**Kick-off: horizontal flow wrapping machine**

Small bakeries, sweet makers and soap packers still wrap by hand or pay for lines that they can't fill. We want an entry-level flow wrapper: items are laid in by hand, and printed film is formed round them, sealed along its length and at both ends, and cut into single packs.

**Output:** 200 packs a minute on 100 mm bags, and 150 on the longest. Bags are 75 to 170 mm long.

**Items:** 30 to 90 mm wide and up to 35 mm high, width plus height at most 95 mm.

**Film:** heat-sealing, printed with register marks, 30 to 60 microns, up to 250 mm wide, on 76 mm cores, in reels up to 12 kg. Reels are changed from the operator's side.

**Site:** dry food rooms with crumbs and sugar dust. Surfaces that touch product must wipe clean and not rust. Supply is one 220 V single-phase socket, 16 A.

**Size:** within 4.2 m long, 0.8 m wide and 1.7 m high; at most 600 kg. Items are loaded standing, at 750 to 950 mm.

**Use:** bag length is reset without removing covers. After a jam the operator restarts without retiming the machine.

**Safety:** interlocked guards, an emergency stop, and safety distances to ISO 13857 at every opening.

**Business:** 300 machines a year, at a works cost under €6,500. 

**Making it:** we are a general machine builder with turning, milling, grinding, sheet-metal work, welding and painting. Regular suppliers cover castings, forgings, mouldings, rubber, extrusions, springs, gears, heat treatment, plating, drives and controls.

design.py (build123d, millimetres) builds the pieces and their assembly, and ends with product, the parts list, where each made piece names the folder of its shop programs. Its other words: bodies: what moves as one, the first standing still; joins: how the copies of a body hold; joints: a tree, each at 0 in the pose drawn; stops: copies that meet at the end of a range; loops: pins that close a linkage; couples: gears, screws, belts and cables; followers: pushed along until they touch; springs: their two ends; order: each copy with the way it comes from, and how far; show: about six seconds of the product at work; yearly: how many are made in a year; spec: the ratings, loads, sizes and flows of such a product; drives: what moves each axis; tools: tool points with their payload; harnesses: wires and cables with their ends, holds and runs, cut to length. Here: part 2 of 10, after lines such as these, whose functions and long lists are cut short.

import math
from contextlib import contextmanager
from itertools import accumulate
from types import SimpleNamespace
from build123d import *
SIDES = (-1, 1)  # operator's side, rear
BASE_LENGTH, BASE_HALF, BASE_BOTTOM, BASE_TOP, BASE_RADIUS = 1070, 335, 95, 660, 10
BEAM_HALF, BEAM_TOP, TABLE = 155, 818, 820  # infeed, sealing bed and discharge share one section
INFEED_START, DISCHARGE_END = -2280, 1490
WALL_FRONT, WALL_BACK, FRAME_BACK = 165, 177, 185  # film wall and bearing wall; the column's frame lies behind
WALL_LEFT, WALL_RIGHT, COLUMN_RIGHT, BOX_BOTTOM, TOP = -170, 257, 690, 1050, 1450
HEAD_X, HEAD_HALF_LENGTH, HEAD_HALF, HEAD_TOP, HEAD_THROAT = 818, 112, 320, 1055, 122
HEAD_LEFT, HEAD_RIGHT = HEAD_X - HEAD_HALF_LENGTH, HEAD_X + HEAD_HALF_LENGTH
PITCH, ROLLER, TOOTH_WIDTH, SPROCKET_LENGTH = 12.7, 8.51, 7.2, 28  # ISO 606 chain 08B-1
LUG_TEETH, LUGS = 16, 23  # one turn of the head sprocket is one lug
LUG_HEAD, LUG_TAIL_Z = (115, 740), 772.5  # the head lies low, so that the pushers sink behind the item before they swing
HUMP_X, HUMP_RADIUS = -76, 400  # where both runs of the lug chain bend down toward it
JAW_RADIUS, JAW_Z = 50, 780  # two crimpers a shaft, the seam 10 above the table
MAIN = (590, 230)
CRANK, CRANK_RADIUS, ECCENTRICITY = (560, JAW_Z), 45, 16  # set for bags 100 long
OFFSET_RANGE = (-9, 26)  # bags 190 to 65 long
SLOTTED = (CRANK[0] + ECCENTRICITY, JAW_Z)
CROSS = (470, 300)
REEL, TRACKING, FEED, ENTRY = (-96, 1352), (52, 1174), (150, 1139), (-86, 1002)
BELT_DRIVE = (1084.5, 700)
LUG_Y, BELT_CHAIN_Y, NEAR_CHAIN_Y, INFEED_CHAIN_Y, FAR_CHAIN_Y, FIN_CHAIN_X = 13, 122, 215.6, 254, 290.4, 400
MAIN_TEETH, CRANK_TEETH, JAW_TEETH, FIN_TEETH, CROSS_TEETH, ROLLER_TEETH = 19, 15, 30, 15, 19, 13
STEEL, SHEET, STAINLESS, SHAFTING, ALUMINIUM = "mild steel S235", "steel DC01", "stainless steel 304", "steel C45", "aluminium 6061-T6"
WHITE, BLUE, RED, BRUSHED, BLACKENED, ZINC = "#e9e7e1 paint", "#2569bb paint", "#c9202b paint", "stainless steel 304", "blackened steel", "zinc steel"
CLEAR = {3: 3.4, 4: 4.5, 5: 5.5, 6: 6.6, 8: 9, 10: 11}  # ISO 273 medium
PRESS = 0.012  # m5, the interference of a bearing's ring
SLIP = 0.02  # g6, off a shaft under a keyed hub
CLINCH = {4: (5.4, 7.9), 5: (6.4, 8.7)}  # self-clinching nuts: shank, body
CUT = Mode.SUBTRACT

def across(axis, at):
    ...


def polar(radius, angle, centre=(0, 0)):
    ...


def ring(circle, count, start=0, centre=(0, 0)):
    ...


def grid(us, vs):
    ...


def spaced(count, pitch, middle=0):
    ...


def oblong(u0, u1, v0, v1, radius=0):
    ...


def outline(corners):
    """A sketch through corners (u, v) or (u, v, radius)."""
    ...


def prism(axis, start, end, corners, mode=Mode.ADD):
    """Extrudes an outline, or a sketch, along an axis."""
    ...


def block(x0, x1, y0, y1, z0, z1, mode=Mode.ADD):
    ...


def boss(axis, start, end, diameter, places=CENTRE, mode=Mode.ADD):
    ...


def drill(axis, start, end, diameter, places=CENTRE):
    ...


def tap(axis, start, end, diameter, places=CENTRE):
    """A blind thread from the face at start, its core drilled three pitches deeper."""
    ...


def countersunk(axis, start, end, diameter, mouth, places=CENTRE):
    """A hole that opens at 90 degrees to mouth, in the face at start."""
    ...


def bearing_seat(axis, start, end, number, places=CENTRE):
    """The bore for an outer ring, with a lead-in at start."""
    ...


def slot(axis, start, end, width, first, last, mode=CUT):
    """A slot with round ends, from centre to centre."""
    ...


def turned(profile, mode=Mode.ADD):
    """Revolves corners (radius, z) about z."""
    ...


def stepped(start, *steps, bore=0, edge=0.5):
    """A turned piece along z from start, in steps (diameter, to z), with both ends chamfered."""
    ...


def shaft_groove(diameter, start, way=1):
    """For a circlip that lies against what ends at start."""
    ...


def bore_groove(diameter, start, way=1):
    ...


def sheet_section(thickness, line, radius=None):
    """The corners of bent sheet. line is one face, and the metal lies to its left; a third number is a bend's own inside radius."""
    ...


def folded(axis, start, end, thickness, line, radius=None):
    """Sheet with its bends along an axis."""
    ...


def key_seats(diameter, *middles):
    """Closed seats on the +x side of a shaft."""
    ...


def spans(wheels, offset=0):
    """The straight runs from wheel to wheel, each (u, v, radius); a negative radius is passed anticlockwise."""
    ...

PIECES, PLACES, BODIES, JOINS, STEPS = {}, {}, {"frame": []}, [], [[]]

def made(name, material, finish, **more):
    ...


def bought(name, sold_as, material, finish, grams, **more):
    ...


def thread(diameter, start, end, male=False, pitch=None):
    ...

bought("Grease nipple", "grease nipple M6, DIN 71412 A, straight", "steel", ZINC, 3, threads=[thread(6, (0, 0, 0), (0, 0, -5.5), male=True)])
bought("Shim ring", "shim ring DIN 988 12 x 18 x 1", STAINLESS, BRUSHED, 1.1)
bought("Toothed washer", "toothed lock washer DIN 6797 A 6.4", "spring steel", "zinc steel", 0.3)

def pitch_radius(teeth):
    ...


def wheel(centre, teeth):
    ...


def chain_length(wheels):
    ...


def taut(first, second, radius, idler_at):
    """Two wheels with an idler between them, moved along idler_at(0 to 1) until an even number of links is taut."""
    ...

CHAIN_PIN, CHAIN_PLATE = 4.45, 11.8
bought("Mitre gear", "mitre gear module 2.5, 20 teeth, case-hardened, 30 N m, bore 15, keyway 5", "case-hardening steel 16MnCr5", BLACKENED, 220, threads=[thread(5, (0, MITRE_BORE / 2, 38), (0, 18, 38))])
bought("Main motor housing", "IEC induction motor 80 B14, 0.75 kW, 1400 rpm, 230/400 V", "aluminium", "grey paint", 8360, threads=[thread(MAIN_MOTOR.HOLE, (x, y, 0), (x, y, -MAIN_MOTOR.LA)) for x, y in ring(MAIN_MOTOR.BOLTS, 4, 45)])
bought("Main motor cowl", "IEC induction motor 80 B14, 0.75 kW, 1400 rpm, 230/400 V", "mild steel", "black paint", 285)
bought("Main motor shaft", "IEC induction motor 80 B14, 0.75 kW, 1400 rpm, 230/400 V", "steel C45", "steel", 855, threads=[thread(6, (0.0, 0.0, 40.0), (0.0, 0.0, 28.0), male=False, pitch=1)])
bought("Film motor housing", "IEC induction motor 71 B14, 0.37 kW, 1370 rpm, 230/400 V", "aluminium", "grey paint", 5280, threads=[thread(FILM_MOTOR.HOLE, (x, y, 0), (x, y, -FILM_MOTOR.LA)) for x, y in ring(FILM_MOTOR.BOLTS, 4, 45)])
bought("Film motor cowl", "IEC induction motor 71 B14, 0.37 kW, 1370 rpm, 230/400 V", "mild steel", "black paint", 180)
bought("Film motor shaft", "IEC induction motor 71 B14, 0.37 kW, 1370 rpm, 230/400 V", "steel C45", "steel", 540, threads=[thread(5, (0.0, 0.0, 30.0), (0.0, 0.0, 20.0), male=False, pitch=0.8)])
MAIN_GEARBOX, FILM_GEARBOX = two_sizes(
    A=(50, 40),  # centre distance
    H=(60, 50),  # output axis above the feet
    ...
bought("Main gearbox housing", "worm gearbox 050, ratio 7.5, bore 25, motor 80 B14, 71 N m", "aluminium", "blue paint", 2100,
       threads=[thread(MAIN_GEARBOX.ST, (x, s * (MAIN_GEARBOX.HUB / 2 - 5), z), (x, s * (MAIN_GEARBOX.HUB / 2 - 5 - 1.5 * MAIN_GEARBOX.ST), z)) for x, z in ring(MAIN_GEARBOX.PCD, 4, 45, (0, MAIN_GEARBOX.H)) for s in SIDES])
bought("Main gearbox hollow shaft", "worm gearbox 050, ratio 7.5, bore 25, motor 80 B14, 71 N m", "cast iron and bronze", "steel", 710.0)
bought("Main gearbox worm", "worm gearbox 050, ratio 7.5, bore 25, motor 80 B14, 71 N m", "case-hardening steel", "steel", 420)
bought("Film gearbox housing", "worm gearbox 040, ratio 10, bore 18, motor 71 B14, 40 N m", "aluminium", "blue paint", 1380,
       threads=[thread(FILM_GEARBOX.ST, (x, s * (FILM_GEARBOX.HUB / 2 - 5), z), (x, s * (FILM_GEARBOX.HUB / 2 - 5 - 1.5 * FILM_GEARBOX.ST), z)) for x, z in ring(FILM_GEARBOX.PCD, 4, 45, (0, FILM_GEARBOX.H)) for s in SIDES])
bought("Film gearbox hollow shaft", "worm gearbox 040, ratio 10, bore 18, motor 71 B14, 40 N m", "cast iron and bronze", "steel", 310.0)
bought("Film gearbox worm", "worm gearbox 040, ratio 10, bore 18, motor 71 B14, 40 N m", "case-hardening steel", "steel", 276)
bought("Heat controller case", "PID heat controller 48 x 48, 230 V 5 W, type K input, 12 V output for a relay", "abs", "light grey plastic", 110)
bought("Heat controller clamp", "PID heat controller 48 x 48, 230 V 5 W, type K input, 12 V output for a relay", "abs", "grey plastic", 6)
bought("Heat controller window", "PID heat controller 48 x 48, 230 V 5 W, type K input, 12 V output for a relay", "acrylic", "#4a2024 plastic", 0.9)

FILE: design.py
bought("Emergency stop body", "emergency stop button 22 mm, 40 mm head, twist release, 2 NC", "pa6", "black plastic", 14, threads=[thread(22, (0.0, 0.0, -13.0), (0.0, 0.0, -0.5), male=True, pitch=1.5)])
bought("Emergency stop head", "emergency stop button 22 mm, 40 mm head, twist release, 2 NC", "pa6", "#e8502a plastic", 14)
bought("Emergency stop contacts", "emergency stop button 22 mm, 40 mm head, twist release, 2 NC", "pa6", "grey plastic", 28)

# Push button
PUSH_BUTTON_BEZEL = 29.5  # bezel diameter
PUSH_BUTTON_BEZEL_H = 11  # bezel height
PUSH_BUTTON_THREAD = 22  # barrel thread, major diameter
PUSH_BUTTON_BUTTON = 22.5  # button diameter
PUSH_BUTTON_RAISE = 0  # button's top above the bezel
PUSH_BUTTON_TRAVEL = 4  # button travel
PUSH_BUTTON_PANEL = 2  # panel thickness for which the nut is drawn
PUSH_BUTTON_BLOCKS = [-10, 10]  # x of each contact block's middle
PUSH_BUTTON_BLOCK_L = 40  # contact block length, along y
PUSH_BUTTON_DEPTH = 52  # depth behind the panel's front
BLOCK_ENTRIES = (-8, 8)  # y of a contact block's two push-in terminals


def make_push_button_barrel():
    with BuildPart() as barrel:
        with Locations((0, 0, PUSH_BUTTON_BEZEL_H / 2)):
            Cylinder(PUSH_BUTTON_BEZEL / 2, PUSH_BUTTON_BEZEL_H)
        chamfer(barrel.edges().sort_by(Axis.Z)[-1], 2.2)
        with Locations((0, 0, -9)):
            Cylinder(PUSH_BUTTON_THREAD / 2, 18)
        with Locations((0, 0, 1)):
            Cylinder(PUSH_BUTTON_BUTTON / 2 + 0.15, 20, align=(Align.CENTER, Align.CENTER, Align.MIN), mode=Mode.SUBTRACT)
        with Locations((0, PUSH_BUTTON_THREAD / 2, -0.8)):
            Box(3, 2.4, 1.6)  # key for the notch in the panel
    return barrel.part


def make_push_button_button():
    with BuildPart() as button:
        with Locations((0, 0, 1.2 + PUSH_BUTTON_TRAVEL)):
            Cylinder(PUSH_BUTTON_BUTTON / 2, PUSH_BUTTON_BEZEL_H + PUSH_BUTTON_RAISE - 1.2 - PUSH_BUTTON_TRAVEL, align=(Align.CENTER, Align.CENTER, Align.MIN))
        fillet(button.edges().sort_by(Axis.Z)[-1], 0.8)
    return button.part


def make_fixing_ring():
    with BuildPart() as nut:
        with BuildSketch(Plane.XY.offset(-PUSH_BUTTON_PANEL)):
            Circle(14)
            with PolarLocations(14, 12):
                Circle(1, mode=Mode.SUBTRACT)  # grips for the ring spanner
            Circle(PUSH_BUTTON_THREAD / 2, mode=Mode.SUBTRACT)
        extrude(amount=-5)
    return nut.part


def make_push_button_blocks():
    with BuildPart() as blocks:
        with BuildSketch(Plane.XY.offset(-14)):
            RectangleRounded(30, PUSH_BUTTON_BLOCK_L, 2)  # collar that clips on the barrel
        extrude(amount=-10)
        with Locations((0, 0, -14)):
            Cylinder(PUSH_BUTTON_THREAD / 2 + 0.05, 8, mode=Mode.SUBTRACT)
        with Locations(*[(x, 0, -12 - PUSH_BUTTON_DEPTH / 2) for x in PUSH_BUTTON_BLOCKS]):
            Box(9.6, PUSH_BUTTON_BLOCK_L - 2, PUSH_BUTTON_DEPTH - 24)
        drill("Z", -PUSH_BUTTON_DEPTH, 8 - PUSH_BUTTON_DEPTH, 4.5, grid(PUSH_BUTTON_BLOCKS, BLOCK_ENTRIES))
    return blocks.part


bought("Push button barrel", "industrial push button 22 mm, momentary, flush, 1 NO + 1 NC", "pa66", "black plastic", 12, threads=[thread(22, (0.0, 0.0, -1.0), (0.0, 0.0, -14.0), male=True, pitch=1.5)])
bought("Start button", "industrial push button 22 mm, momentary, flush, 1 NO + 1 NC", "pc", "#4f8068 plastic", 2.5)
bought("Stop button", "industrial push button 22 mm, momentary, flush, 1 NO + 1 NC", "pc", "#c8323c plastic", 2.5)
bought("Inch button", "industrial push button 22 mm, momentary, flush, 1 NO + 1 NC", "pc", "black plastic", 2.5)
bought("Fixing ring", "ring nut M22 x 1.5 for panel devices", "pa66", "grey plastic", 3, threads=[thread(22, (0, 0, -2), (0, 0, -7), pitch=1.5)])
bought("Push button blocks", "industrial push button 22 mm, momentary, flush, 1 NO + 1 NC", "pa66", "grey plastic", 30)

# Selector
SELECTOR_REACH = 14  # handle's length from the axis to its pointer end
SELECTOR_BEZEL = 30  # bezel diameter
SELECTOR_RIM = 9  # bezel height above the panel
SELECTOR_FACE = 23  # diameter of the turning part in the bezel
SELECTOR_TALL = 25  # highest point above the panel
SELECTOR_DRAWN = -45
SELECTOR_PANEL = 2  # panel thickness that the nut is drawn for
SELECTOR_BLOCKS = 1  # contact blocks: one in the middle, or two left and right of it
SELECTOR_DEPTH = 45  # depth behind the panel's front, without wires


def make_selector_head():
    with BuildPart() as head:
        with Locations((0, 0, SELECTOR_RIM / 2)):
            Cylinder(SELECTOR_BEZEL / 2, SELECTOR_RIM)
        chamfer(head.edges().group_by(Axis.Z)[-1], 1.5)
        with Locations((0, 0, -8)):
            Cylinder(11, 16)  # M22 barrel through the panel
        with Locations((0, 11.5, -0.4 * SELECTOR_PANEL)):
            Box(3, 2.4, 0.8 * SELECTOR_PANEL)  # lug that sits in the hole's notch
        with Locations((0, 0, SELECTOR_RIM / 2 + 1)):
            Cylinder(SELECTOR_FACE / 2 + 0.15, SELECTOR_RIM - 2, mode=Mode.SUBTRACT)  # pocket for the turning part
        with Locations((0, 0, -9)):
            Cylinder(8, 14, mode=Mode.SUBTRACT)
    return head.part


def make_selector_handle():
    with BuildPart() as handle:
        with Locations((0, 0, SELECTOR_RIM / 2 + 1.25)):
            Cylinder(SELECTOR_FACE / 2, SELECTOR_RIM - 1.5)
        with BuildSketch(Plane.XY.offset(SELECTOR_RIM + 0.3)):
            with Locations((0, (SELECTOR_REACH - 13) / 2)):
                RectangleRounded(8, SELECTOR_REACH + 13, 3.5)
        extrude(amount=SELECTOR_TALL - SELECTOR_RIM - 0.3, taper=3)
        fillet(handle.edges().group_by(Axis.Z)[-1], 0.8)
        with Locations((0, SELECTOR_REACH / 2 + 1, SELECTOR_TALL)):
            Box(1.6, SELECTOR_REACH - 5, 1, mode=Mode.SUBTRACT)  # white pointer line
    return handle.part.rotate(Axis.Z, SELECTOR_DRAWN)


def make_selector_contacts():
    deep = SELECTOR_DEPTH - 20
    with BuildPart() as block:
        with Locations((0, 0, -16)):
            Box(30, 34, 8)  # carrier, clamped on the barrel
        with Locations((0, 0, -14)):
            Cylinder(11.05, 4, mode=Mode.SUBTRACT)
        with Locations((0, 0, -20 - deep / 2)):
            with GridLocations(20, 1, SELECTOR_BLOCKS, 1):  # three places, 10 apart; of two blocks the middle stays free
                Box(9.8, 40, deep)
        drill("Z", -SELECTOR_DEPTH, 8 - SELECTOR_DEPTH, 5, grid((0,), BLOCK_ENTRIES))
    return block.part


bought("Selector head", "off-on rotary switch 22 mm, 1 NO, 10 A", "pa6", "black plastic", 12, threads=[thread(22, (0.0, 0.0, -2.0), (0.0, 0.0, -16.0), male=True, pitch=1.5)])
bought("Selector handle", "off-on rotary switch 22 mm, 1 NO, 10 A", "pa6", "black plastic", 7)
bought("Selector contacts", "off-on rotary switch 22 mm, 1 NO, 10 A", "pa6", "grey plastic", 20)

# Lamp
LAMP_D = 22  # body's thread
LAMP_HEAD = 29  # collar diameter
LAMP_FRONT = 12  # height in front of the panel
LAMP_DEPTH = 42  # depth behind the panel's front face
LAMP_SEAL = [28]  # outside diameter of the rubber ring under the collar, 1 mm thick, on sealed sizes
LAMP_SCREW = 6.5  # terminal screw's head


def make_lamp_body():
    with BuildPart() as body:
        Cylinder(LAMP_HEAD / 2, 0.25 * LAMP_FRONT, align=(Align.CENTER, Align.CENTER, Align.MIN))
        Cylinder(LAMP_D / 2, LAMP_DEPTH, align=(Align.CENTER, Align.CENTER, Align.MAX))
        for ring in LAMP_SEAL:  # the rubber ring, drawn with the body
            with BuildSketch():
                Circle(LAMP_HEAD / 2 + 1)
                Circle(ring / 2, mode=Mode.SUBTRACT)
            extrude(amount=1, mode=Mode.SUBTRACT)
        with Locations((-LAMP_D / 2 - 1, 0, -LAMP_DEPTH), (LAMP_D / 2 + 1, 0, -LAMP_DEPTH)):  # a bay for each terminal, with a wall between
            Box(LAMP_D, 0.62 * LAMP_D, 9, align=(Align.CENTER, Align.CENTER, Align.MIN), mode=Mode.SUBTRACT)
    return body.part


def make_lamp_lens():
    with BuildPart() as lens:
        with Locations((0, 0, 0.25 * LAMP_FRONT)):
            Cylinder(LAMP_HEAD / 2 - 1, 0.75 * LAMP_FRONT, align=(Align.CENTER, Align.CENTER, Align.MIN))
        fillet(lens.edges().group_by(Axis.Z)[-1], 0.3 * LAMP_FRONT)
    return lens.part


def make_lamp_terminals():
    with BuildPart() as screws:
        with Locations((-LAMP_D / 4 - 0.5, 0, 9 - LAMP_DEPTH), (LAMP_D / 4 + 0.5, 0, 9 - LAMP_DEPTH)):
            Box(LAMP_SCREW, 0.55 * LAMP_D, 1, align=(Align.CENTER, Align.CENTER, Align.MAX))  # clamping plate
            Cylinder(LAMP_SCREW / 2, 4, align=(Align.CENTER, Align.CENTER, Align.MAX))
        with Locations((-LAMP_D / 4 - 0.5, 0, 5 - LAMP_DEPTH), (LAMP_D / 4 + 0.5, 0, 5 - LAMP_DEPTH)):
            Box(LAMP_SCREW, 0.8, 2.4, mode=Mode.SUBTRACT)
    return screws.part


bought("Lamp body", "pilot light 22 mm, LED 24 V 0.5 W", "pa6", "black plastic", 11.3, threads=[thread(22, (0.0, 0.0, 0.0), (0.0, 0.0, -27.3), male=True, pitch=1.5)])
bought("Mark lamp lens", "pilot light 22 mm, LED 24 V 0.5 W", "pc", "#8cc83c plastic", 3.6)
bought("Power lamp lens", "pilot light 22 mm, LED 24 V 0.5 W", "pc", "#c8142d plastic", 3.6)
bought("Lamp terminals", "pilot light 22 mm, LED 24 V 0.5 W", "zinc steel", "zinc steel", 2.4)

# Fan
FAN_S = 92  # side of the square frame
FAN_T = 25  # depth of the frame
FAN_P = 82.5  # pitch of the four screw holes
FAN_HOLE = 4.3  # screw hole
FAN_FL = 4  # thickness of each of the two flanges
FAN_BORE = 88  # air duct's inner diameter
FAN_HUB = 48  # rotor hub's diameter
FAN_BLADES = 5  # blades
FAN_ARMS = 3  # struts that hold the motor
FAN_ARM = 3.2  # depth of the struts
FAN_WIRE = 1.7  # lead's outer diameter


def make_fan_frame():
    with BuildPart() as frame:
        with BuildSketch(Plane.XY, Plane.XY.offset(FAN_T - FAN_FL)):
            RectangleRounded(FAN_S, FAN_S, (FAN_S - FAN_P) * 0.42)
        extrude(amount=FAN_FL)
        with Locations((0, 0, FAN_T / 2)):
            Cylinder(FAN_S / 2 - 0.2, FAN_T)
            Cylinder(FAN_BORE / 2, FAN_T, mode=Mode.SUBTRACT)
        with Locations((0, 0, FAN_ARM / 2)):
            Cylinder(FAN_HUB / 2, FAN_ARM)  # motor's base, with the circuit board inside
        reach = (FAN_BORE + 1 - FAN_HUB) / 2 + 1
        for k in range(FAN_ARMS):
            with Locations(Location((0, 0, 0), (0, 0, 360 / FAN_ARMS * k - 90)) * Location((FAN_HUB / 2 - 1 + reach / 2, 0, FAN_ARM / 2))):
                Box(reach, 2 * FAN_WIRE + 1.4, FAN_ARM)
        with Locations(*[(x, y, FAN_T / 2) for x in (-FAN_P / 2, FAN_P / 2) for y in (-FAN_P / 2, FAN_P / 2)]):
            Cylinder(FAN_HOLE / 2, FAN_T, mode=Mode.SUBTRACT)
        with Locations((0, -FAN_HUB / 2 + 1 - FAN_S / 2, FAN_WIRE / 2)):
            Box(2 * FAN_WIRE + 0.1, FAN_S, FAN_WIRE + 0.1, mode=Mode.SUBTRACT)  # the leads' channel, out through the flange
    return frame.part


def make_fan_rotor():
    low, high = FAN_ARM + 0.4, FAN_T - 0.5
    tall, tip = high - low - 0.8, FAN_BORE / 2 - 0.012 * FAN_S - 0.1
    with BuildPart() as blade:
        for r, lean in ((FAN_HUB / 2 - 0.6, 48), (tip + 2, 28)):
            c, s = math.cos(math.radians(lean)), math.sin(math.radians(lean))
            half = tall / s / 2 * 0.94
            with BuildSketch(Plane((r, 0, (low + high) / 2), (0, c, s), (1, 0, 0))):
                with BuildLine():
                    ThreePointArc((-half, 0), (0, half * 0.14 + 0.5 + FAN_S / 150), (half, 0))
                    ThreePointArc((half, 0), (0, half * 0.14), (-half, 0))
                make_face()
        loft()
        with Locations((0, 0, (low + high) / 2)):
            Cylinder(tip, high - low, mode=Mode.INTERSECT)
    with BuildPart() as rotor:
        with Locations((0, 0, (low + high) / 2)):
            Cylinder(FAN_HUB / 2, high - low)
        fillet(rotor.edges().group_by(Axis.Z)[-1], FAN_HUB * 0.04)
        for k in range(FAN_BLADES):
            add(blade.part.rotate(Axis.Z, 360 / FAN_BLADES * k))
    return rotor.part


bought("Fan frame", "axial fan 92 x 92 x 25 with shaded-pole motor, 230 V 14 W, 58 m3/h", "die-cast aluminium", "black paint", 167)
bought("Fan rotor", "axial fan 92 x 92 x 25 with shaded-pole motor, 230 V 14 W, 58 m3/h", "steel hub with pa6 blades", "dark grey plastic", 103)

# Inverter
INVERTER_W = 72  # width
INVERTER_H = 143  # height
INVERTER_D = 138  # depth
INVERTER_HX = 60  # holes apart across; 0: one column in the middle
INVERTER_HY = 131.0  # holes apart upright
INVERTER_HOLE = 5  # screw hole
INVERTER_SINK = 48  # depth of the heat sink
INVERTER_TERMINALS = {"L N PE": (1, -18, 55, 7.5), "COM RUN SPEED FAULT": (1, 18, 55, 3.8), "U V W E": (-1, 0, 55, 7.5)}  # top or bottom, the row's middle, its depth, its pitch


def make_inverter_sink():
    with BuildPart() as sink:
        Box(INVERTER_W, INVERTER_H, 3, align=(Align.CENTER, Align.CENTER, Align.MIN))  # back plate
        Box(INVERTER_W, INVERTER_H - 5 * INVERTER_HOLE, INVERTER_SINK, align=(Align.CENTER, Align.CENTER, Align.MIN))
        with Locations((0, 0, 5)):
            with GridLocations(INVERTER_W / 8, 1, 7, 1):
                Box(INVERTER_W / 14, INVERTER_H, INVERTER_SINK - 9, align=(Align.CENTER, Align.CENTER, Align.MIN), mode=Mode.SUBTRACT)  # air ways between the fins
        with GridLocations(max(INVERTER_HX, 1), INVERTER_HY, 2 if INVERTER_HX else 1, 2):
            Cylinder(INVERTER_HOLE / 2, 20, mode=Mode.SUBTRACT)
    return sink.part


def make_inverter_housing():
    high = INVERTER_H - 5 * INVERTER_HOLE
    with BuildPart() as housing:
        with Locations((0, 0, INVERTER_SINK)):
            Box(INVERTER_W, high, INVERTER_D - INVERTER_SINK - 2, align=(Align.CENTER, Align.CENTER, Align.MIN))
        fillet(housing.edges().filter_by(Axis.Y).group_by(Axis.Z)[-1], 4)
        with Locations((0, high / 2, (INVERTER_SINK + INVERTER_D) / 2), (0, -high / 2, (INVERTER_SINK + INVERTER_D) / 2)):
            with GridLocations(INVERTER_W / 8, 1, 6, 1):
                Box(INVERTER_W / 20, 4, (INVERTER_D - INVERTER_SINK) * 0.5, mode=Mode.SUBTRACT)  # vents
        for names, (s, x, z, pitch) in INVERTER_TERMINALS.items():
            drill("Y", s * high / 2, s * (high / 2 - 8), 0.75 * pitch, grid(spaced(len(names.split()), pitch, x), (z,)))
        with Locations((0, high * 0.22, INVERTER_D - 2)):
            Box(min(INVERTER_W * 0.8, 70), min(high * 0.4, 90), 2, align=(Align.CENTER, Align.CENTER, Align.MIN))  # keypad
        with Locations((0, high * 0.22 + min(high * 0.1, 22), INVERTER_D)):
            Box(min(INVERTER_W * 0.6, 50), min(high * 0.1, 20), 1.5, mode=Mode.SUBTRACT)  # display
        with Locations((0, -high * 0.2, INVERTER_D - 2)):
            Box(INVERTER_W * 0.9, 1, 2, mode=Mode.SUBTRACT)  # terminal cover's edge
    return housing.part


bought("Inverter sink", "frequency inverter 0.75 kW, 230 V, 4.2 A, 72 x 143 x 138", "aluminium", "aluminium", 495)
bought("Inverter housing", "frequency inverter 0.75 kW, 230 V, 4.2 A, 72 x 143 x 138", "pc-abs v0", "dark grey plastic", 605)

# Plc
PLC_W = 110  # width
PLC_H = 100  # height
PLC_D = 75  # depth in all
PLC_BEHIND = 5  # how far the housing reaches behind the rail's front face
PLC_RAIL = 35  # rail width
PLC_POLES, PLC_PITCH = 20, 5.08  # terminals in a row, of two


def make_plc_housing():
    with BuildPart() as housing:
        with Locations((0, 0, -PLC_BEHIND)):
            Box(PLC_W, PLC_H, PLC_D * 0.7, align=(Align.CENTER, Align.CENTER, Align.MIN))
            Box(PLC_W, PLC_H * 0.5, PLC_D, align=(Align.CENTER, Align.CENTER, Align.MIN))  # the front with lamps
        Box(PLC_W, PLC_RAIL + 0.4, 1.3, align=(Align.CENTER, Align.CENTER, Align.MAX), mode=Mode.SUBTRACT)  # room for the rail's flanges
        Box(PLC_W, PLC_RAIL - 4, PLC_BEHIND, align=(Align.CENTER, Align.CENTER, Align.MAX), mode=Mode.SUBTRACT)  # hook above and latch below stay
        with Locations((0, PLC_H * 0.4, PLC_D * 0.7 - PLC_BEHIND), (0, -PLC_H * 0.4, PLC_D * 0.7 - PLC_BEHIND)):
            with GridLocations(PLC_PITCH, 1, PLC_POLES, 1):
                Cylinder(1.8, 6, mode=Mode.SUBTRACT)  # terminal screws
        with Locations((0, PLC_H / 2, PLC_D * 0.5), (0, -PLC_H / 2, PLC_D * 0.5)):
            with GridLocations(PLC_PITCH, 1, PLC_POLES, 1):
                Box(3, 12, 3, mode=Mode.SUBTRACT)  # wire entries
    return housing.part


bought("Plc housing", "PLC CPU, 14 in, 10 out, 110 wide, 24 V", "pc v0", "light grey plastic", 415)

# Heater relay
HEATER_RELAY_L = 60  # length
HEATER_RELAY_W = 45  # width
HEATER_RELAY_H = 23  # height
HEATER_RELAY_BASE = 3  # metal base's thickness
HEATER_RELAY_PITCH = 47.6  # between the two mounting holes
HEATER_RELAY_HOLE = 4.5  # mounting hole, and slot at the other end
HEATER_RELAY_TY = 12.7  # terminals, from the middle line
HEATER_RELAY_M1 = 4  # mains terminal screws, M
HEATER_RELAY_M2 = 3  # control terminal screws, M
HEATER_RELAY_SEAT = 14  # the terminals' level


def make_heater_relay_base():
    with BuildPart() as base:
        with Locations((0, 0, HEATER_RELAY_BASE / 2)):
            Box(HEATER_RELAY_L, HEATER_RELAY_W, HEATER_RELAY_BASE)
        fillet(base.edges().filter_by(Axis.Z), 2)
        with Locations((-HEATER_RELAY_PITCH / 2, 0, HEATER_RELAY_BASE), (HEATER_RELAY_PITCH / 2, 0, HEATER_RELAY_BASE)):
            Hole(HEATER_RELAY_HOLE / 2)
        with Locations((HEATER_RELAY_PITCH / 2 + 10, 0, HEATER_RELAY_BASE / 2)):
            Box(20, HEATER_RELAY_HOLE, HEATER_RELAY_BASE, mode=Mode.SUBTRACT)
    return base.part


def make_heater_relay_body():
    tall = HEATER_RELAY_H - HEATER_RELAY_BASE
    with BuildPart() as body:
        with Locations((0, 0, HEATER_RELAY_BASE + tall / 2)):
            Box(HEATER_RELAY_L - 1, HEATER_RELAY_W - 1, tall)
        fillet(body.edges().filter_by(Axis.Z), 2)
        fillet(body.faces().sort_by(Axis.Z)[-1].edges(), 0.8)
        for end in (-1, 1):
            with Locations((end * HEATER_RELAY_PITCH / 2, 0, HEATER_RELAY_BASE + tall / 2)):  # room for the mounting screw's head
                Cylinder(HEATER_RELAY_HOLE + 0.5, tall, mode=Mode.SUBTRACT)
            with Locations((end * (HEATER_RELAY_PITCH / 2 + 10), 0, HEATER_RELAY_BASE + tall / 2)):
                Box(20, 2 * HEATER_RELAY_HOLE + 1, tall, mode=Mode.SUBTRACT)
            with Locations(*[(end * (HEATER_RELAY_PITCH / 2 + 3), side * HEATER_RELAY_TY, HEATER_RELAY_SEAT + 10) for side in (-1, 1)]):
                Box(17, 11, 20, mode=Mode.SUBTRACT)
        with Locations((8, 0, HEATER_RELAY_H)):
            Cylinder(1.5, 1)  # its lamp
    return body.part


def make_heater_relay_terminals():
    seat = HEATER_RELAY_SEAT
    with BuildPart() as terminals:
        for end, size in ((-1, HEATER_RELAY_M1), (1, HEATER_RELAY_M2)):
            for side in (-1, 1):
                with Locations((end * (HEATER_RELAY_PITCH / 2 + 0.5), side * HEATER_RELAY_TY, seat + 0.5)):
                    Box(10, 9, 1)
                with Locations((end * (HEATER_RELAY_PITCH / 2 + 0.5), side * HEATER_RELAY_TY, seat + 1 + 0.35 * size)):
                    Cylinder(size, 0.7 * size)
                with Locations((end * (HEATER_RELAY_PITCH / 2 + 0.5), side * HEATER_RELAY_TY, seat + 1 + 0.7 * size)):
                    Box(0.3 * size, 1.3 * size, 0.6 * size, mode=Mode.SUBTRACT)
                    Box(1.3 * size, 0.3 * size, 0.6 * size, mode=Mode.SUBTRACT)
    return terminals.part


bought("Heater relay base", "solid state relay 25 A, 24 to 380 V AC, control 3 to 32 V DC", "aluminium", "aluminium", 20.5)
bought("Heater relay body", "solid state relay 25 A, 24 to 380 V AC, control 3 to 32 V DC", "white plastic, potted", "white plastic", 75)
bought("Heater relay terminals", "solid state relay 25 A, 24 to 380 V AC, control 3 to 32 V DC", "brass, nickel plated", "nickel", 7.6)

# ---------------------------------------------------------------- Base
SHELL, FLOOR_TOP, TOP_UNDER = 3, BASE_BOTTOM + 8, BASE_TOP - 10  # thicknesses
PANEL_X, PANEL_Z, PANEL_DEPTH, PANEL_SHEET = (48, 1006), (145, 607), 16, 1.5
PULLS, PULL_WIDTH, PULL_DEPTH, PULL_SHEET = [(290, 513), (764, 513)], 94, 12, 1
NOTCH_HALF, NOTCH_BOTTOM, TOP_EDGE = 133, 535, 8
FEET, FOOT_THREAD, FOOT_HEIGHT = grid((68, BASE_LENGTH - 68), (-280, 280)), 20, 165
BACK_STILE = 48
BASE_COVER_SCREWS = grid((72, 380, 690, 998), (122, 628))
MAGNETS = grid((200, 854), (PANEL_Z[0] + 14, PANEL_Z[1] - 14))
BED_SCREWS_X, BED_SIDE = (60, 360, 650), 10
COLUMN_SCREWS = grid((40, 250, 460), (320,)) + [(14, 215), (676, 215), (676, 252)]
POST_X, POST_Y = (70, 110), (145.2, 170.2)  # the head's four posts, from its middle
POSTS = grid([HEAD_X + s * sum(POST_X) / 2 for s in SIDES], [s * sum(POST_Y) / 2 for s in SIDES])
LIFT_Y = -205
LIFT_FOOT_SCREWS = [(HEAD_X + s * 24, LIFT_Y) for s in SIDES]
DISCHARGE_SCREWS = grid((960, 1045), (-142.5, 142.5))
HOUSING_CIRCLE, HOUSING_FLANGE, HOUSING_LENGTH = 68, 8, 26
FIN_RADIUS, FILM_BOX_X, STOOL_SPIGOT = 40, 330, 65
FILM_BRACKET_X = FILM_BOX_X - FILM_GEARBOX.HUB / 2 + 5
ENCODER_X, ENCODER_ARM = FILM_BRACKET_X - 12, 44  # on the bracket's back, where it counts the film's travel
MAINS_GLAND = (1042, 150)
BASE_EYES = grid((90, 900), (30,))  # M12, for eye bolts while the base is bare
NOTCH_BACK, NOTCH_SCREWS = BASE_LENGTH - 43, grid((BASE_LENGTH - 31,), (-100, 70))
PANEL_SWITCH = (sum(PANEL_X) / 2, PANEL_Z[1] - 17)
GUARD_SWITCH_SCREWS, HOME_BRACKET_Z = grid((-26, 26), (0,)), JAW_Z + 101
HOME_BRACKET_SCREWS = grid((CRANK[0],), (HOME_BRACKET_Z + 16, HOME_BRACKET_Z + 34))
TENSIONER_ARM, RIDER_RADIUS = 100, 30
RIDER_PITCH_RADIUS = math.hypot(RIDER_RADIUS + CHAIN_PLATE / 2, PITCH / 2)
PARTITION_X = 642


def tensioner(driver, driven, along, lead):
    """Its pivot beside the chain's slack run, and the chain's wheels with the rider, which has swung in from so far along that run."""
    (a, b), = spans([driver, driven], RIDER_RADIUS + CHAIN_PLATE / 2)
    way = (b - a).normalized()
    pivot, parked = tuple(round(c) for c in a + way * (along + lead * TENSIONER_ARM))[:2], math.degrees(math.atan2(-lead * way.Y, -lead * way.X))
    return pivot, taut(driver, driven, RIDER_PITCH_RADIUS, lambda k: polar(TENSIONER_ARM, parked + lead * (5 + 35 * k), pivot))


TENSIONERS = {
    "Feed": (NEAR_CHAIN_Y, *tensioner(wheel(CROSS, CROSS_TEETH), wheel(FEED, ROLLER_TEETH), 230, 1)),
    "Infeed": (INFEED_CHAIN_Y, *tensioner(wheel(MAIN, MAIN_TEETH), wheel(LUG_HEAD, MAIN_TEETH), 190, 1)),
    "Eccentric": (FAR_CHAIN_Y, *tensioner(wheel(MAIN, MAIN_TEETH), wheel(SLOTTED, MAIN_TEETH), 280, 1)),
    "Discharge": (BELT_CHAIN_Y, *tensioner(wheel(CROSS, CROSS_TEETH), wheel(BELT_DRIVE, ROLLER_TEETH), 145, -1)),
}


def lug_wheels(tail_x):
    """Tail sprocket, hump, head sprocket, and the hump of the return run."""
    radius = pitch_radius(LUG_TEETH)
    return [(tail_x, LUG_TAIL_Z, radius), (HUMP_X, LUG_TAIL_Z + radius - HUMP_RADIUS, HUMP_RADIUS), (*LUG_HEAD, radius), (HUMP_X, LUG_TAIL_Z - radius - HUMP_RADIUS, -HUMP_RADIUS)]


LUG_TAIL = (INFEED_START + (chain_length(lug_wheels(INFEED_START)) - LUGS * LUG_TEETH) * PITCH / 2, LUG_TAIL_Z)

# The fin chain runs over an idler on a slotted bracket; the jaw chain under a sprung shoe, which follows the head's lift
FILM_AXIS, LINE = (FIN_RADIUS, CROSS[1]), (FIN_RADIUS, 607)  # film shaft and line shaft, as (y, z)
JAW_SHOE_X, FIN_IDLER_Z, IDLER_REACH, IDLER_BRACKET = 645, 455, NEAR_CHAIN_Y - FRAME_BACK, 8
JAW_SHOE_SCREWS, FIN_IDLER_BOLTS = grid(spaced(2, 20, JAW_SHOE_X), (JAW_Z + 72,)), grid((107, 132), (FIN_IDLER_Z,))
IDLER_LUG_X = FIN_CHAIN_X - IDLER_REACH
CHAINS = {
    **{name: wheels for name, (_, _, wheels) in TENSIONERS.items()},
    "Jaw": taut(wheel(CRANK, CRANK_TEETH), wheel((HEAD_X, JAW_Z), JAW_TEETH), RIDER_PITCH_RADIUS, lambda k: (JAW_SHOE_X, JAW_Z + 65 - 35 * k)),
    "Fin": taut(wheel(LINE, FIN_TEETH), wheel(FILM_AXIS, FIN_TEETH), pitch_radius(LUG_TEETH), lambda k: (FIN_RADIUS + 55 - 35 * k, FIN_IDLER_Z)),
    "Lug": lug_wheels(LUG_TAIL[0]),
}


def housing_holes(centre):
    return ring(HOUSING_CIRCLE, 3, 90, centre)


made("Base shell", STEEL, WHITE)


def make_base_shell():
    with BuildPart() as shell:
        folded("Z", BASE_BOTTOM, TOP_UNDER, SHELL, [(BACK_STILE, BASE_HALF), (0, BASE_HALF), (0, -BASE_HALF), (BASE_LENGTH, -BASE_HALF), (BASE_LENGTH, BASE_HALF), (BASE_LENGTH - BACK_STILE, BASE_HALF)], BASE_RADIUS - SHELL)
        prism("Y", -BASE_HALF, SHELL - BASE_HALF, oblong(*PANEL_X, *PANEL_Z, 3), CUT)
        block(BASE_LENGTH - SHELL, BASE_LENGTH, -NOTCH_HALF, NOTCH_HALF, NOTCH_BOTTOM, TOP_UNDER, CUT)
        drill("Y", BASE_HALF - SHELL, BASE_HALF, 20.2, [MAINS_GLAND])
    return shell.part


made("Base back", STEEL, WHITE)


def make_base_back():
    with BuildPart() as back:
        block(BACK_STILE, BASE_LENGTH - BACK_STILE, BASE_HALF - SHELL, BASE_HALF, BASE_BOTTOM, TOP_UNDER)
        prism("Y", 0, BASE_HALF, oblong(85, BASE_LENGTH - 75 - 10, 135, 615, 10), CUT)
        drill("Y", 0, BASE_HALF, CLINCH[5][0], BASE_COVER_SCREWS)
    return back.part


made("Base cover", SHEET, WHITE)


def make_base_cover():
    with BuildPart() as cover:
        prism("Y", BASE_HALF, BASE_HALF + PANEL_SHEET, oblong(60, BASE_LENGTH - 60, 110, 640, 6))
        drill("Y", BASE_HALF, BASE_HALF + 2, CLEAR[5], BASE_COVER_SCREWS)
        with BuildSketch(across("Y", BASE_HALF)):
            with Locations(*grid((225, 845), (200, 550))):
                with GridLocations(80, 12, 3, 5):
                    SlotOverall(66, 5)  # air for motors and inverters
        extrude(amount=-2, mode=CUT)
    return cover.part


made("Base floor", STEEL, WHITE)


def make_base_floor():
    with BuildPart() as floor:
        prism("Z", BASE_BOTTOM, FLOOR_TOP, oblong(SHELL, BASE_LENGTH - SHELL, SHELL - BASE_HALF, BASE_HALF - SHELL, BASE_RADIUS - 2))
        drill("Z", BASE_BOTTOM, FLOOR_TOP, FOOT_THREAD + 2, FEET)
    return floor.part


made("Foot boss", STEEL, WHITE, threads=[thread(FOOT_THREAD, (0, 0, 0), (0, 0, 25))])


def make_foot_boss():
    with BuildPart() as part:
        stepped(0, (50, 25), bore=FOOT_THREAD)
    return part.part


made("Base top", STEEL, WHITE)


def make_base_top():
    with BuildPart() as top:
        prism("Z", TOP_UNDER, BASE_TOP, oblong(0, BASE_LENGTH, -BASE_HALF, BASE_HALF, BASE_RADIUS))
        prism("X", 0, BASE_LENGTH, oblong(-BASE_HALF, BASE_HALF, 0, BASE_TOP, TOP_EDGE), Mode.INTERSECT)  # rounded edges
        prism("Y", -BASE_HALF, BASE_HALF, oblong(0, BASE_LENGTH, 0, BASE_TOP, TOP_EDGE), Mode.INTERSECT)
        for window in (oblong(150, 700, -115, 115, 10), oblong(HEAD_RIGHT + 10, BASE_LENGTH + 20, -NOTCH_HALF, NOTCH_HALF, 10), column_well()):  # fin unit, belt chain, column
            prism("Z", TOP_UNDER, BASE_TOP, window, CUT)
        for diameter, places in ((CLEAR[6], grid(BED_SCREWS_X, [s * (BEAM_HALF - BED_SIDE / 2) for s in SIDES])), (CLEAR[10], POSTS), (8, COLUMN_SCREWS), (CLEAR[5], DISCHARGE_SCREWS), (6, LIFT_FOOT_SCREWS), (12, BASE_EYES), (13, [JAW_PROBE_WAY, JAW_HEAT_WAY, LID_WAY])):
            drill("Z", TOP_UNDER, BASE_TOP, diameter, places)
    return top.part


made("Bearing wall", STEEL, WHITE)


def make_bearing_wall():
    with BuildPart() as wall:
        block(SHELL, BASE_LENGTH - SHELL, WALL_FRONT, WALL_BACK, FLOOR_TOP, TOP_UNDER)
        for window in (oblong(60, 240, 170, 580, 30), oblong(520, PARTITION_X - 6, 440, 575, 30), *[oblong(x - 16, x + 16, TOP_UNDER - 54, BASE_TOP + 20, 8) for x, _ in POSTS[::2]]):
            prism("Y", WALL_FRONT, WALL_BACK, window, CUT)
        for diameter, places in ((STOOL_SPIGOT, [MAIN]), (CLEAR[8], ring(MAIN_GEARBOX.PCD, 4, 45, MAIN) + [pivot for _, pivot, _ in TENSIONERS.values()]), (30, [CROSS]), (20, MOTOR_GROMMETS), (12, SIGNAL_WAYS + HEATER_WAYS), (6, housing_holes(CROSS)), (6, ring(HOUSING_CIRCLE, 3, -90, CROSS))):
            drill("Y", WALL_FRONT, WALL_BACK, diameter, places)
    return wall.part


made("Bay partition", SHEET, WHITE)


def make_bay_partition():
    """It shuts the switchgear's bay off from the chains and their oil."""
    with BuildPart() as partition:
        block(PARTITION_X, PARTITION_X + 2, WALL_BACK, BASE_HALF - SHELL, FLOOR_TOP, TOP_UNDER)
    return partition.part


made("Film drive bracket", STEEL, WHITE)


def make_film_drive_bracket():
    with BuildPart() as bracket:
        prism("X", FILM_BRACKET_X - 12, FILM_BRACKET_X, [(-4, CROSS[1] - 42, 10), (WALL_FRONT, CROSS[1] - 42), (WALL_FRONT, CROSS[1] + 42), (-4, CROSS[1] + 42, 10)])
        drill("X", 0, FILM_BRACKET_X, FILM_GEARBOX.N + 0.3, [FILM_AXIS])  # worm box 040 spigot
        drill("X", 0, FILM_BRACKET_X, CLEAR[6], ring(FILM_GEARBOX.PCD, 4, 45, FILM_AXIS))
        drill("X", 0, FILM_BRACKET_X, 8, [polar(ENCODER_ARM, 0, FILM_AXIS)])
    return bracket.part


made("Idler lug", STEEL, WHITE)


def make_idler_lug():
    with BuildPart() as lug:
        prism("X", IDLER_LUG_X - 12, IDLER_LUG_X, [(90, FIN_IDLER_Z - 20, 6), (WALL_FRONT, FIN_IDLER_Z - 20), (WALL_FRONT, FIN_IDLER_Z + 20), (90, FIN_IDLER_Z + 20, 6)])
        drill("X", 0, IDLER_LUG_X, 8, FIN_IDLER_BOLTS)
    return lug.part


made("Notch liner", STEEL, WHITE)


def make_notch_liner():
    with BuildPart() as liner:
        folded("X", NOTCH_BACK, BASE_LENGTH - SHELL, SHELL, [(NOTCH_HALF, TOP_UNDER), (NOTCH_HALF, NOTCH_BOTTOM), (-NOTCH_HALF, NOTCH_BOTTOM), (-NOTCH_HALF, TOP_UNDER)])
        drill("Z", NOTCH_BOTTOM - SHELL, NOTCH_BOTTOM, CLEAR[4], NOTCH_SCREWS)
    return liner.part


made("Notch guard", SHEET, "black paint")
CHAIN_CASE_Y, CHAIN_CASE_TOP = BELT_CHAIN_Y - 16, 645


def make_notch_guard():
    """Shuts the notch, and steps forward round the belt's chain."""
    back, front, under = NOTCH_BACK - PANEL_SHEET, BASE_LENGTH - 1, NOTCH_BOTTOM - SHELL
    with BuildPart() as guard:
        folded("Z", NOTCH_BOTTOM + 2, BASE_TOP, PANEL_SHEET, [(back, 1 - NOTCH_HALF), (back, CHAIN_CASE_Y), (front, CHAIN_CASE_Y), (front, NOTCH_HALF - 1)])
        folded("Y", -120, 90, PANEL_SHEET, [(back + 24, under), (back, under), (back, NOTCH_BOTTOM + 10)])
        block(front - 5, front, CHAIN_CASE_Y, NOTCH_HALF, CHAIN_CASE_TOP, BASE_TOP, CUT)
        drill("Z", under - PANEL_SHEET, under, CLINCH[4][0], NOTCH_SCREWS)
    return guard.part


made("Panel ledge", STEEL, WHITE)
LEDGE_Y = PANEL_DEPTH - BASE_HALF - 0.5


def make_panel_ledge():
    half = (PANEL_X[1] - PANEL_X[0]) / 2
    with BuildPart() as ledge:
        folded("X", -half, half, 2, [(LEDGE_Y, 28), (LEDGE_Y, 0), (SHELL - BASE_HALF, 0)])
        drill("Y", LEDGE_Y, LEDGE_Y + 2, CLINCH[4][0], [(x, PANEL_Z[1] - PANEL_SWITCH[1]) for x, _ in GUARD_SWITCH_SCREWS])
    return ledge.part


made("Front panel", SHEET, BLUE)
PANEL_FACE = -BASE_HALF - 1


def tray(x0, x1, z0, z1, face, rim, thickness):
    """A door with four folded edges and open corners; its skin's outside lies at y = face."""
    relief, way = 2 * thickness + 0.5, 1 if rim > face else -1
    folded("X", x0 + relief, x1 - relief, thickness, [(rim, z1), (face, z1), (face, z0), (rim, z0)][::way])
    folded("Z", z0 + relief, z1 - relief, thickness, [(x0, rim), (x0, face), (x1, face), (x1, rim)][::way])


def make_front_panel():
    with BuildPart() as panel:
        tray(PANEL_X[0] + 1.5, PANEL_X[1] - 1.5, PANEL_Z[0] + 0.1, PANEL_Z[1] - 0.5, PANEL_FACE, LEDGE_Y - 2.5, PANEL_SHEET)
        with BuildSketch(across("Y", PANEL_FACE)):
            with Locations(*PULLS):
                Circle(PULL_WIDTH / 2)
                Rectangle(PULL_WIDTH, PULL_WIDTH, align=(Align.CENTER, Align.MIN), mode=CUT)
        extrude(amount=-PANEL_SHEET, mode=CUT)
    return panel.part


made("Panel pull", SHEET, BLUE)


def pull_profile():
    """The hollow face of the pull, from its middle to its flange."""
    rim = PULL_WIDTH / 2
    return [(0, PULL_DEPTH), (rim - 20, PULL_DEPTH, 70), (rim, 0, 3), (rim + 10, 0)]

def make_panel_pull():
    """Half a shallow dish behind the panel, open at the top for the fingers."""
    with BuildPart() as pull:
        revolve(Plane.XZ * outline(sheet_section(PULL_SHEET, pull_profile())), Axis.Z, 180)
    return pull.part


PIECES["Panel magnet"] = {"bought": "MAGNET 16x15"}


def make_panel_magnet():
    with BuildPart() as magnet:
        boss("Z", 0, 15, 16)
    return magnet.part


bought("Levelling foot", "levelling foot M20 x 130, steel base 76, 1500 kg", "steel", "nickel", 800, threads=[thread(FOOT_THREAD, (0, 0, 36), (0, 0, FOOT_HEIGHT), male=True)])


def make_levelling_foot():
    with BuildPart() as foot:
        turned([(0, 0), (33, 0), (38, 8), (38, 19, 6), (24, 30, 25), (13, 33), (FOOT_THREAD / 2, 36), (FOOT_THREAD / 2, FOOT_HEIGHT - 1), (FOOT_THREAD / 2 - 1, FOOT_HEIGHT), (0, FOOT_HEIGHT)])
    return foot.part


# ---------------------------------------------------------------- Column
SKIN, COLUMN_RADIUS, GUSSET_Z = 2, 12, 1100  # the reel's outrigger leaves the column at 45 degrees
OUTRIGGER_Z = GUSSET_Z - WALL_LEFT
SHELF_UNDER = BOX_BOTTOM - 6
WALL_EDGE_X, WALL_SCREW_SEAT = 243, WALL_FRONT + 8
WALL_SCREWS = grid((-157, -75, 4, 35, 135, WALL_EDGE_X), (1437,)) + grid((4, 35, 135, WALL_EDGE_X), (1220,)) + grid((14, WALL_EDGE_X), (832, 690))
WALL_SPARE_HOLES = grid((WALL_EDGE_X,), (1170, 984, 934))  # for a date printer's and a gas lance's brackets
WALL_GROMMETS = grid((WALL_EDGE_X - 2,), (1133, 1037))
REEL_SCREWS, REEL_SPIGOT = ring(116, 4, 45, REEL), 66
BRAKE_PIVOT, BRAKE_POST = (-11, 1252), (45, 1398)
FEED_DIAMETER = 54.4  # the fin wheels draw 0.6% more than it feeds, which keeps the film taut over the former
PINCH_DIAMETER, PINCH_THROW, PINCH_JOURNAL, AXLE, ARM_PIN = 70, 2.5, 14, 12, 5
PINCH_SQUEEZE, PINCH_PAST, PINCH_STOP = 0.4, 15, 12  # shut, the throw lies past its dead centre, and the rubber keeps a cross pin on its stops
PINCH = (FEED[0], FEED[1] - (FEED_DIAMETER + PINCH_DIAMETER) / 2 + PINCH_SQUEEZE)
PINCH_PIVOT = polar(-PINCH_THROW, 90 + PINCH_PAST, PINCH)
PINCH_STOPS = [(PINCH_PIVOT[0] - s * ARM_PIN, PINCH_PIVOT[1] + s * PINCH_STOP) for s in SIDES]
SENSOR_ROD = (203, 1140)
UPPER_TIE, LOWER_TIE, TIE_PITCH = (103, 1137), (141, 1032), 18
TIE_SCREWS = [(UPPER_TIE[0], UPPER_TIE[1] + s * TIE_PITCH / 2) for s in SIDES] + [(LOWER_TIE[0] + s * TIE_PITCH / 2, LOWER_TIE[1]) for s in SIDES]
FORMER = (112, 910)
FORMER_BOLTS = [(FORMER[0] + s * 60, 950) for s in SIDES]
BRIDGE_PILLARS = [(CRANK[0] + x, JAW_Z + z) for x, z in grid((-58, 82), (-95, 95))]
BRIDGE_PEG = (SLOTTED[0], JAW_Z + 64)  # the bridge's handle and pointer, outside the cover
COLUMN_COVER_SCREWS = grid((16, 345, 677), (674,)) + [(677, 1032), (345, 1032), (16, 1090), (238, 1200), (238, 1434), (-154, 1434), (-154, 1278)]
BOX_SCREWS = [(320, 205), (320, 310), (664, 205)]  # with the gear plate's two
COLUMN_EYE = (215, (WALL_FRONT + WALL_BACK) / 2)  # M8 for an eye bolt in the film wall's top
JAW_CHAIN_WINDOW = (200, 232, JAW_Z - 75, JAW_Z + 75)


def column_outline(inset, right, shoulder):
    """The column seen from the front, out to x = right below z = shoulder."""
    lean = inset * math.tan(math.pi / 8)
    return [(inset, BASE_TOP), (right, BASE_TOP), (right, shoulder), (WALL_RIGHT, shoulder), (WALL_RIGHT, TOP - inset), (WALL_LEFT + inset, TOP - inset, 3), (WALL_LEFT + inset, OUTRIGGER_Z + lean, 3), (inset, GUSSET_Z + lean, 3)]


WALL_PASSAGE = 26
made("Film wall", STEEL, WHITE)


def make_film_wall():
    with BuildPart() as wall:
        prism("Y", WALL_FRONT, WALL_BACK, [(0, BASE_TOP), (WALL_RIGHT, BASE_TOP), (WALL_RIGHT, TOP), (WALL_LEFT, TOP, 4), (WALL_LEFT, OUTRIGGER_Z, 4), (0, GUSSET_Z, 4)])
        for diameter, places in ((CLEAR[8], WALL_SCREWS + [BRAKE_PIVOT, SENSOR_ROD]), (8, WALL_SPARE_HOLES + REEL_SCREWS + FORMER_BOLTS), (12, WALL_GROMMETS), (AXLE + 0.3, [TRACKING]), (REEL_SPIGOT, [REEL]), (CLEAR[6], TIE_SCREWS), (6, ARM_SCREWS), (PINCH_JOURNAL, [PINCH_PIVOT]), (ARM_PIN, PINCH_STOPS), (WALL_PASSAGE, [FEED, LUG_HEAD])):
            drill("Y", WALL_FRONT, WALL_BACK, diameter, places)
        drill("Y", WALL_FRONT, WALL_SCREW_SEAT, 15, WALL_SCREWS)
        bearing_seat("Y", WALL_FRONT, WALL_FRONT + 9, 6002, [FEED])
        tap("Z", TOP, TOP - 14, 8, [COLUMN_EYE])
    return wall.part


made("Column frame", STEEL, WHITE)


def make_column_frame():
    with BuildPart() as frame:
        prism("Y", WALL_BACK, FRAME_BACK, column_outline(SKIN, COLUMN_RIGHT - SKIN, SHELF_UNDER))
        for window in (oblong(36, 220, 1010, 1195, 12), oblong(36, 220, 720, 980, 12), oblong(75, 220, 1245, 1412, 12), oblong(280, 415, 720, 945, 12)):
            prism("Y", WALL_BACK, FRAME_BACK, window, CUT)
        for diameter, places in ((8, WALL_SCREWS + BRIDGE_PILLARS), (CLEAR[8], [BRAKE_PIVOT] + REEL_SCREWS), (REEL_SPIGOT + 2, [REEL]), (18, WALL_GROMMETS), (30, [CRANK]), (6, housing_holes(CRANK) + HOME_BRACKET_SCREWS + JAW_SHOE_SCREWS)):
            drill("Y", WALL_BACK, FRAME_BACK, diameter, places)
    return frame.part


made("Column hood", SHEET, WHITE)


def make_column_hood():
    with BuildPart() as hood:
        folded("Y", WALL_BACK, BASE_HALF, SKIN, [(WALL_RIGHT, TOP), (WALL_LEFT, TOP), (WALL_LEFT, OUTRIGGER_Z), (0, GUSSET_Z), (0, BASE_TOP)])
    return hood.part


made("Column front", SHEET, WHITE)


def make_column_front():
    with BuildPart() as front:
        folded("Z", BASE_TOP, BOX_BOTTOM - 1, SKIN, [(WALL_RIGHT + 1, WALL_BACK), (WALL_RIGHT + 1, WALL_FRONT), (COLUMN_RIGHT, WALL_FRONT, COLUMN_RADIUS - SKIN), (COLUMN_RIGHT, BASE_HALF)])
        prism("X", COLUMN_RIGHT - SKIN, COLUMN_RIGHT, oblong(*JAW_CHAIN_WINDOW, 3), CUT)
    return front.part


made("Column shelf", STEEL, WHITE)


def make_column_shelf():
    with BuildPart() as shelf:
        block(WALL_RIGHT, COLUMN_RIGHT - SKIN, WALL_BACK, BASE_HALF, SHELF_UNDER, BOX_BOTTOM)
        drill("Z", 0, BOX_BOTTOM, 6, BOX_SCREWS + GEAR_PLATE_SCREWS)
        gland_window()
        slot("Z", 0, BOX_BOTTOM, 24, *PROBE_GLANDS)
        drill("Z", 0, BOX_BOTTOM, 34, [MAINS_CONDUIT_GLAND])
    return shelf.part


made("Column foot", STEEL, WHITE)


def make_column_foot():
    with BuildPart() as foot:
        block(SKIN, COLUMN_RIGHT - SKIN, FRAME_BACK, BASE_HALF - SKIN, BASE_TOP, BASE_TOP + 6)
        prism("Z", 0, TOP, column_well(), CUT)
        drill("Z", 0, TOP, CLEAR[8], COLUMN_SCREWS)
    return foot.part


made("Column back", SHEET, WHITE)


def make_column_back():
    with BuildPart() as back:
        prism("Y", BASE_HALF - SKIN, BASE_HALF, column_outline(SKIN, COLUMN_RIGHT - SKIN, SHELF_UNDER))
        prism("Y", 0, BASE_HALF, [(x, z, 8) for x, z in ((28, 684), (450, 684), (450, 668), (664, 668), (664, 1020), (226, 1020), (226, 1422), (-142, 1422), (-142, 1284), (28, 1114))], CUT)
        drill("Y", 0, BASE_HALF, CLINCH[5][0], COLUMN_COVER_SCREWS)
    return back.part


made("Column cover", SHEET, WHITE)


def make_column_cover():
    """The jaws' speed and the pushers' timing are set through it."""
    with BuildPart() as cover:
        prism("Y", BASE_HALF, BASE_HALF + PANEL_SHEET, [(x, z, 5) for x, z in ((5, 663), (685, 663), (685, 1043), (249, 1043), (249, 1445), (-165, 1445), (-165, 1272), (5, 1102))])
        drill("Y", BASE_HALF, BASE_HALF + 2, CLEAR[5], COLUMN_COVER_SCREWS)
        drill("Y", BASE_HALF, BASE_HALF + 2, 22, BRIDGE_PILLARS)  # for a socket; the bridge lies close behind
        drill("Y", BASE_HALF, BASE_HALF + 2, 10, [LUG_HEAD])  # for a hexagon key
        slot("Y", BASE_HALF, BASE_HALF + 2, 17, *[(CRANK[0] + offset, BRIDGE_PEG[1]) for offset in OFFSET_RANGE])
        for offset in range(-10, OFFSET_RANGE[1], 5):  # the offset's scale
            slot("Y", BASE_HALF, BASE_HALF + 2, 1.5, *[(CRANK[0] + offset, BRIDGE_PEG[1] + z) for z in (13, 17 if offset else 22)])
    return cover.part


made("Chain duct", SHEET, WHITE)
DUCT_Y, DUCT_TOP = (JAW_CHAIN_WINDOW[0] - 15, JAW_CHAIN_WINDOW[1] + 65), JAW_CHAIN_WINDOW[3] + 4


def make_chain_duct():
    with BuildPart() as duct:
        folded("X", COLUMN_RIGHT, HEAD_LEFT - 1, SKIN, [(DUCT_Y[0], BASE_TOP), (DUCT_Y[0], DUCT_TOP), (DUCT_Y[1], DUCT_TOP), (DUCT_Y[1], BASE_TOP)])
    return duct.part


# ---------------------------------------------------------------- Drives
STOOL_LENGTH, STOOL_END = 58, 236
MAIN_BOX_Y = WALL_FRONT - STOOL_LENGTH - MAIN_GEARBOX.HUB / 2 + 5
CRANK_Y, SLOTTED_Y, BRIDGE_Y, ARM = 240, 266, 321, 12  # the two arms' backs, the bridge's inner face, the arms' thickness

made("Gearbox stool", ALUMINIUM, "aluminium")


def make_gearbox_stool():
    end = STOOL_END - WALL_FRONT
    with BuildPart() as stool:
        stepped(-STOOL_LENGTH, (105, 0), (STOOL_SPIGOT - 0.05, end + 5), bore=44)
        countersunk("Z", -STOOL_LENGTH, 6 - STOOL_LENGTH, MAIN_GEARBOX.N, MAIN_GEARBOX.N + 1)  # worm box 050 spigot
        bearing_seat("Z", end + 5, end - 15, 6205)
        bore_groove(52, end)
        drill("Z", -STOOL_LENGTH, 0, CLEAR[8], ring(MAIN_GEARBOX.PCD, 4, 45))
    return stool.part


made("Bearing housing", STEEL, BLACKENED)


def make_bearing_housing():
    """Takes a bearing 6004 at each end."""
    with BuildPart() as housing:
        stepped(0, (84, HOUSING_FLANGE), (54, HOUSING_LENGTH - 5), (47, HOUSING_LENGTH), bore=37)
        bearing_seat("Z", 0, 12, 6004)
        bearing_seat("Z", HOUSING_LENGTH, HOUSING_LENGTH - 12, 6004)
        drill("Z", 0, HOUSING_FLANGE, CLEAR[6], ring(HOUSING_CIRCLE, 3))
    return housing.part


# Shafts that lie along y have their own z = y; those along x have z = x.
made("Main shaft", SHAFTING, "steel")


def make_main_shaft():
    with BuildPart() as shaft:
        stepped(MAIN_BOX_Y - MAIN_GEARBOX.HUB / 2, (25 - SLIP, MAIN_BOX_Y + MAIN_GEARBOX.HUB / 2 + 1), (30, STOOL_END - 15), (25 + PRESS, STOOL_END), (25 - SLIP, FAR_CHAIN_Y + 30))
        shaft_groove(25, STOOL_END)
        key_seats(25, MAIN_BOX_Y, INFEED_CHAIN_Y + 10, FAR_CHAIN_Y + 10)
    return shaft.part
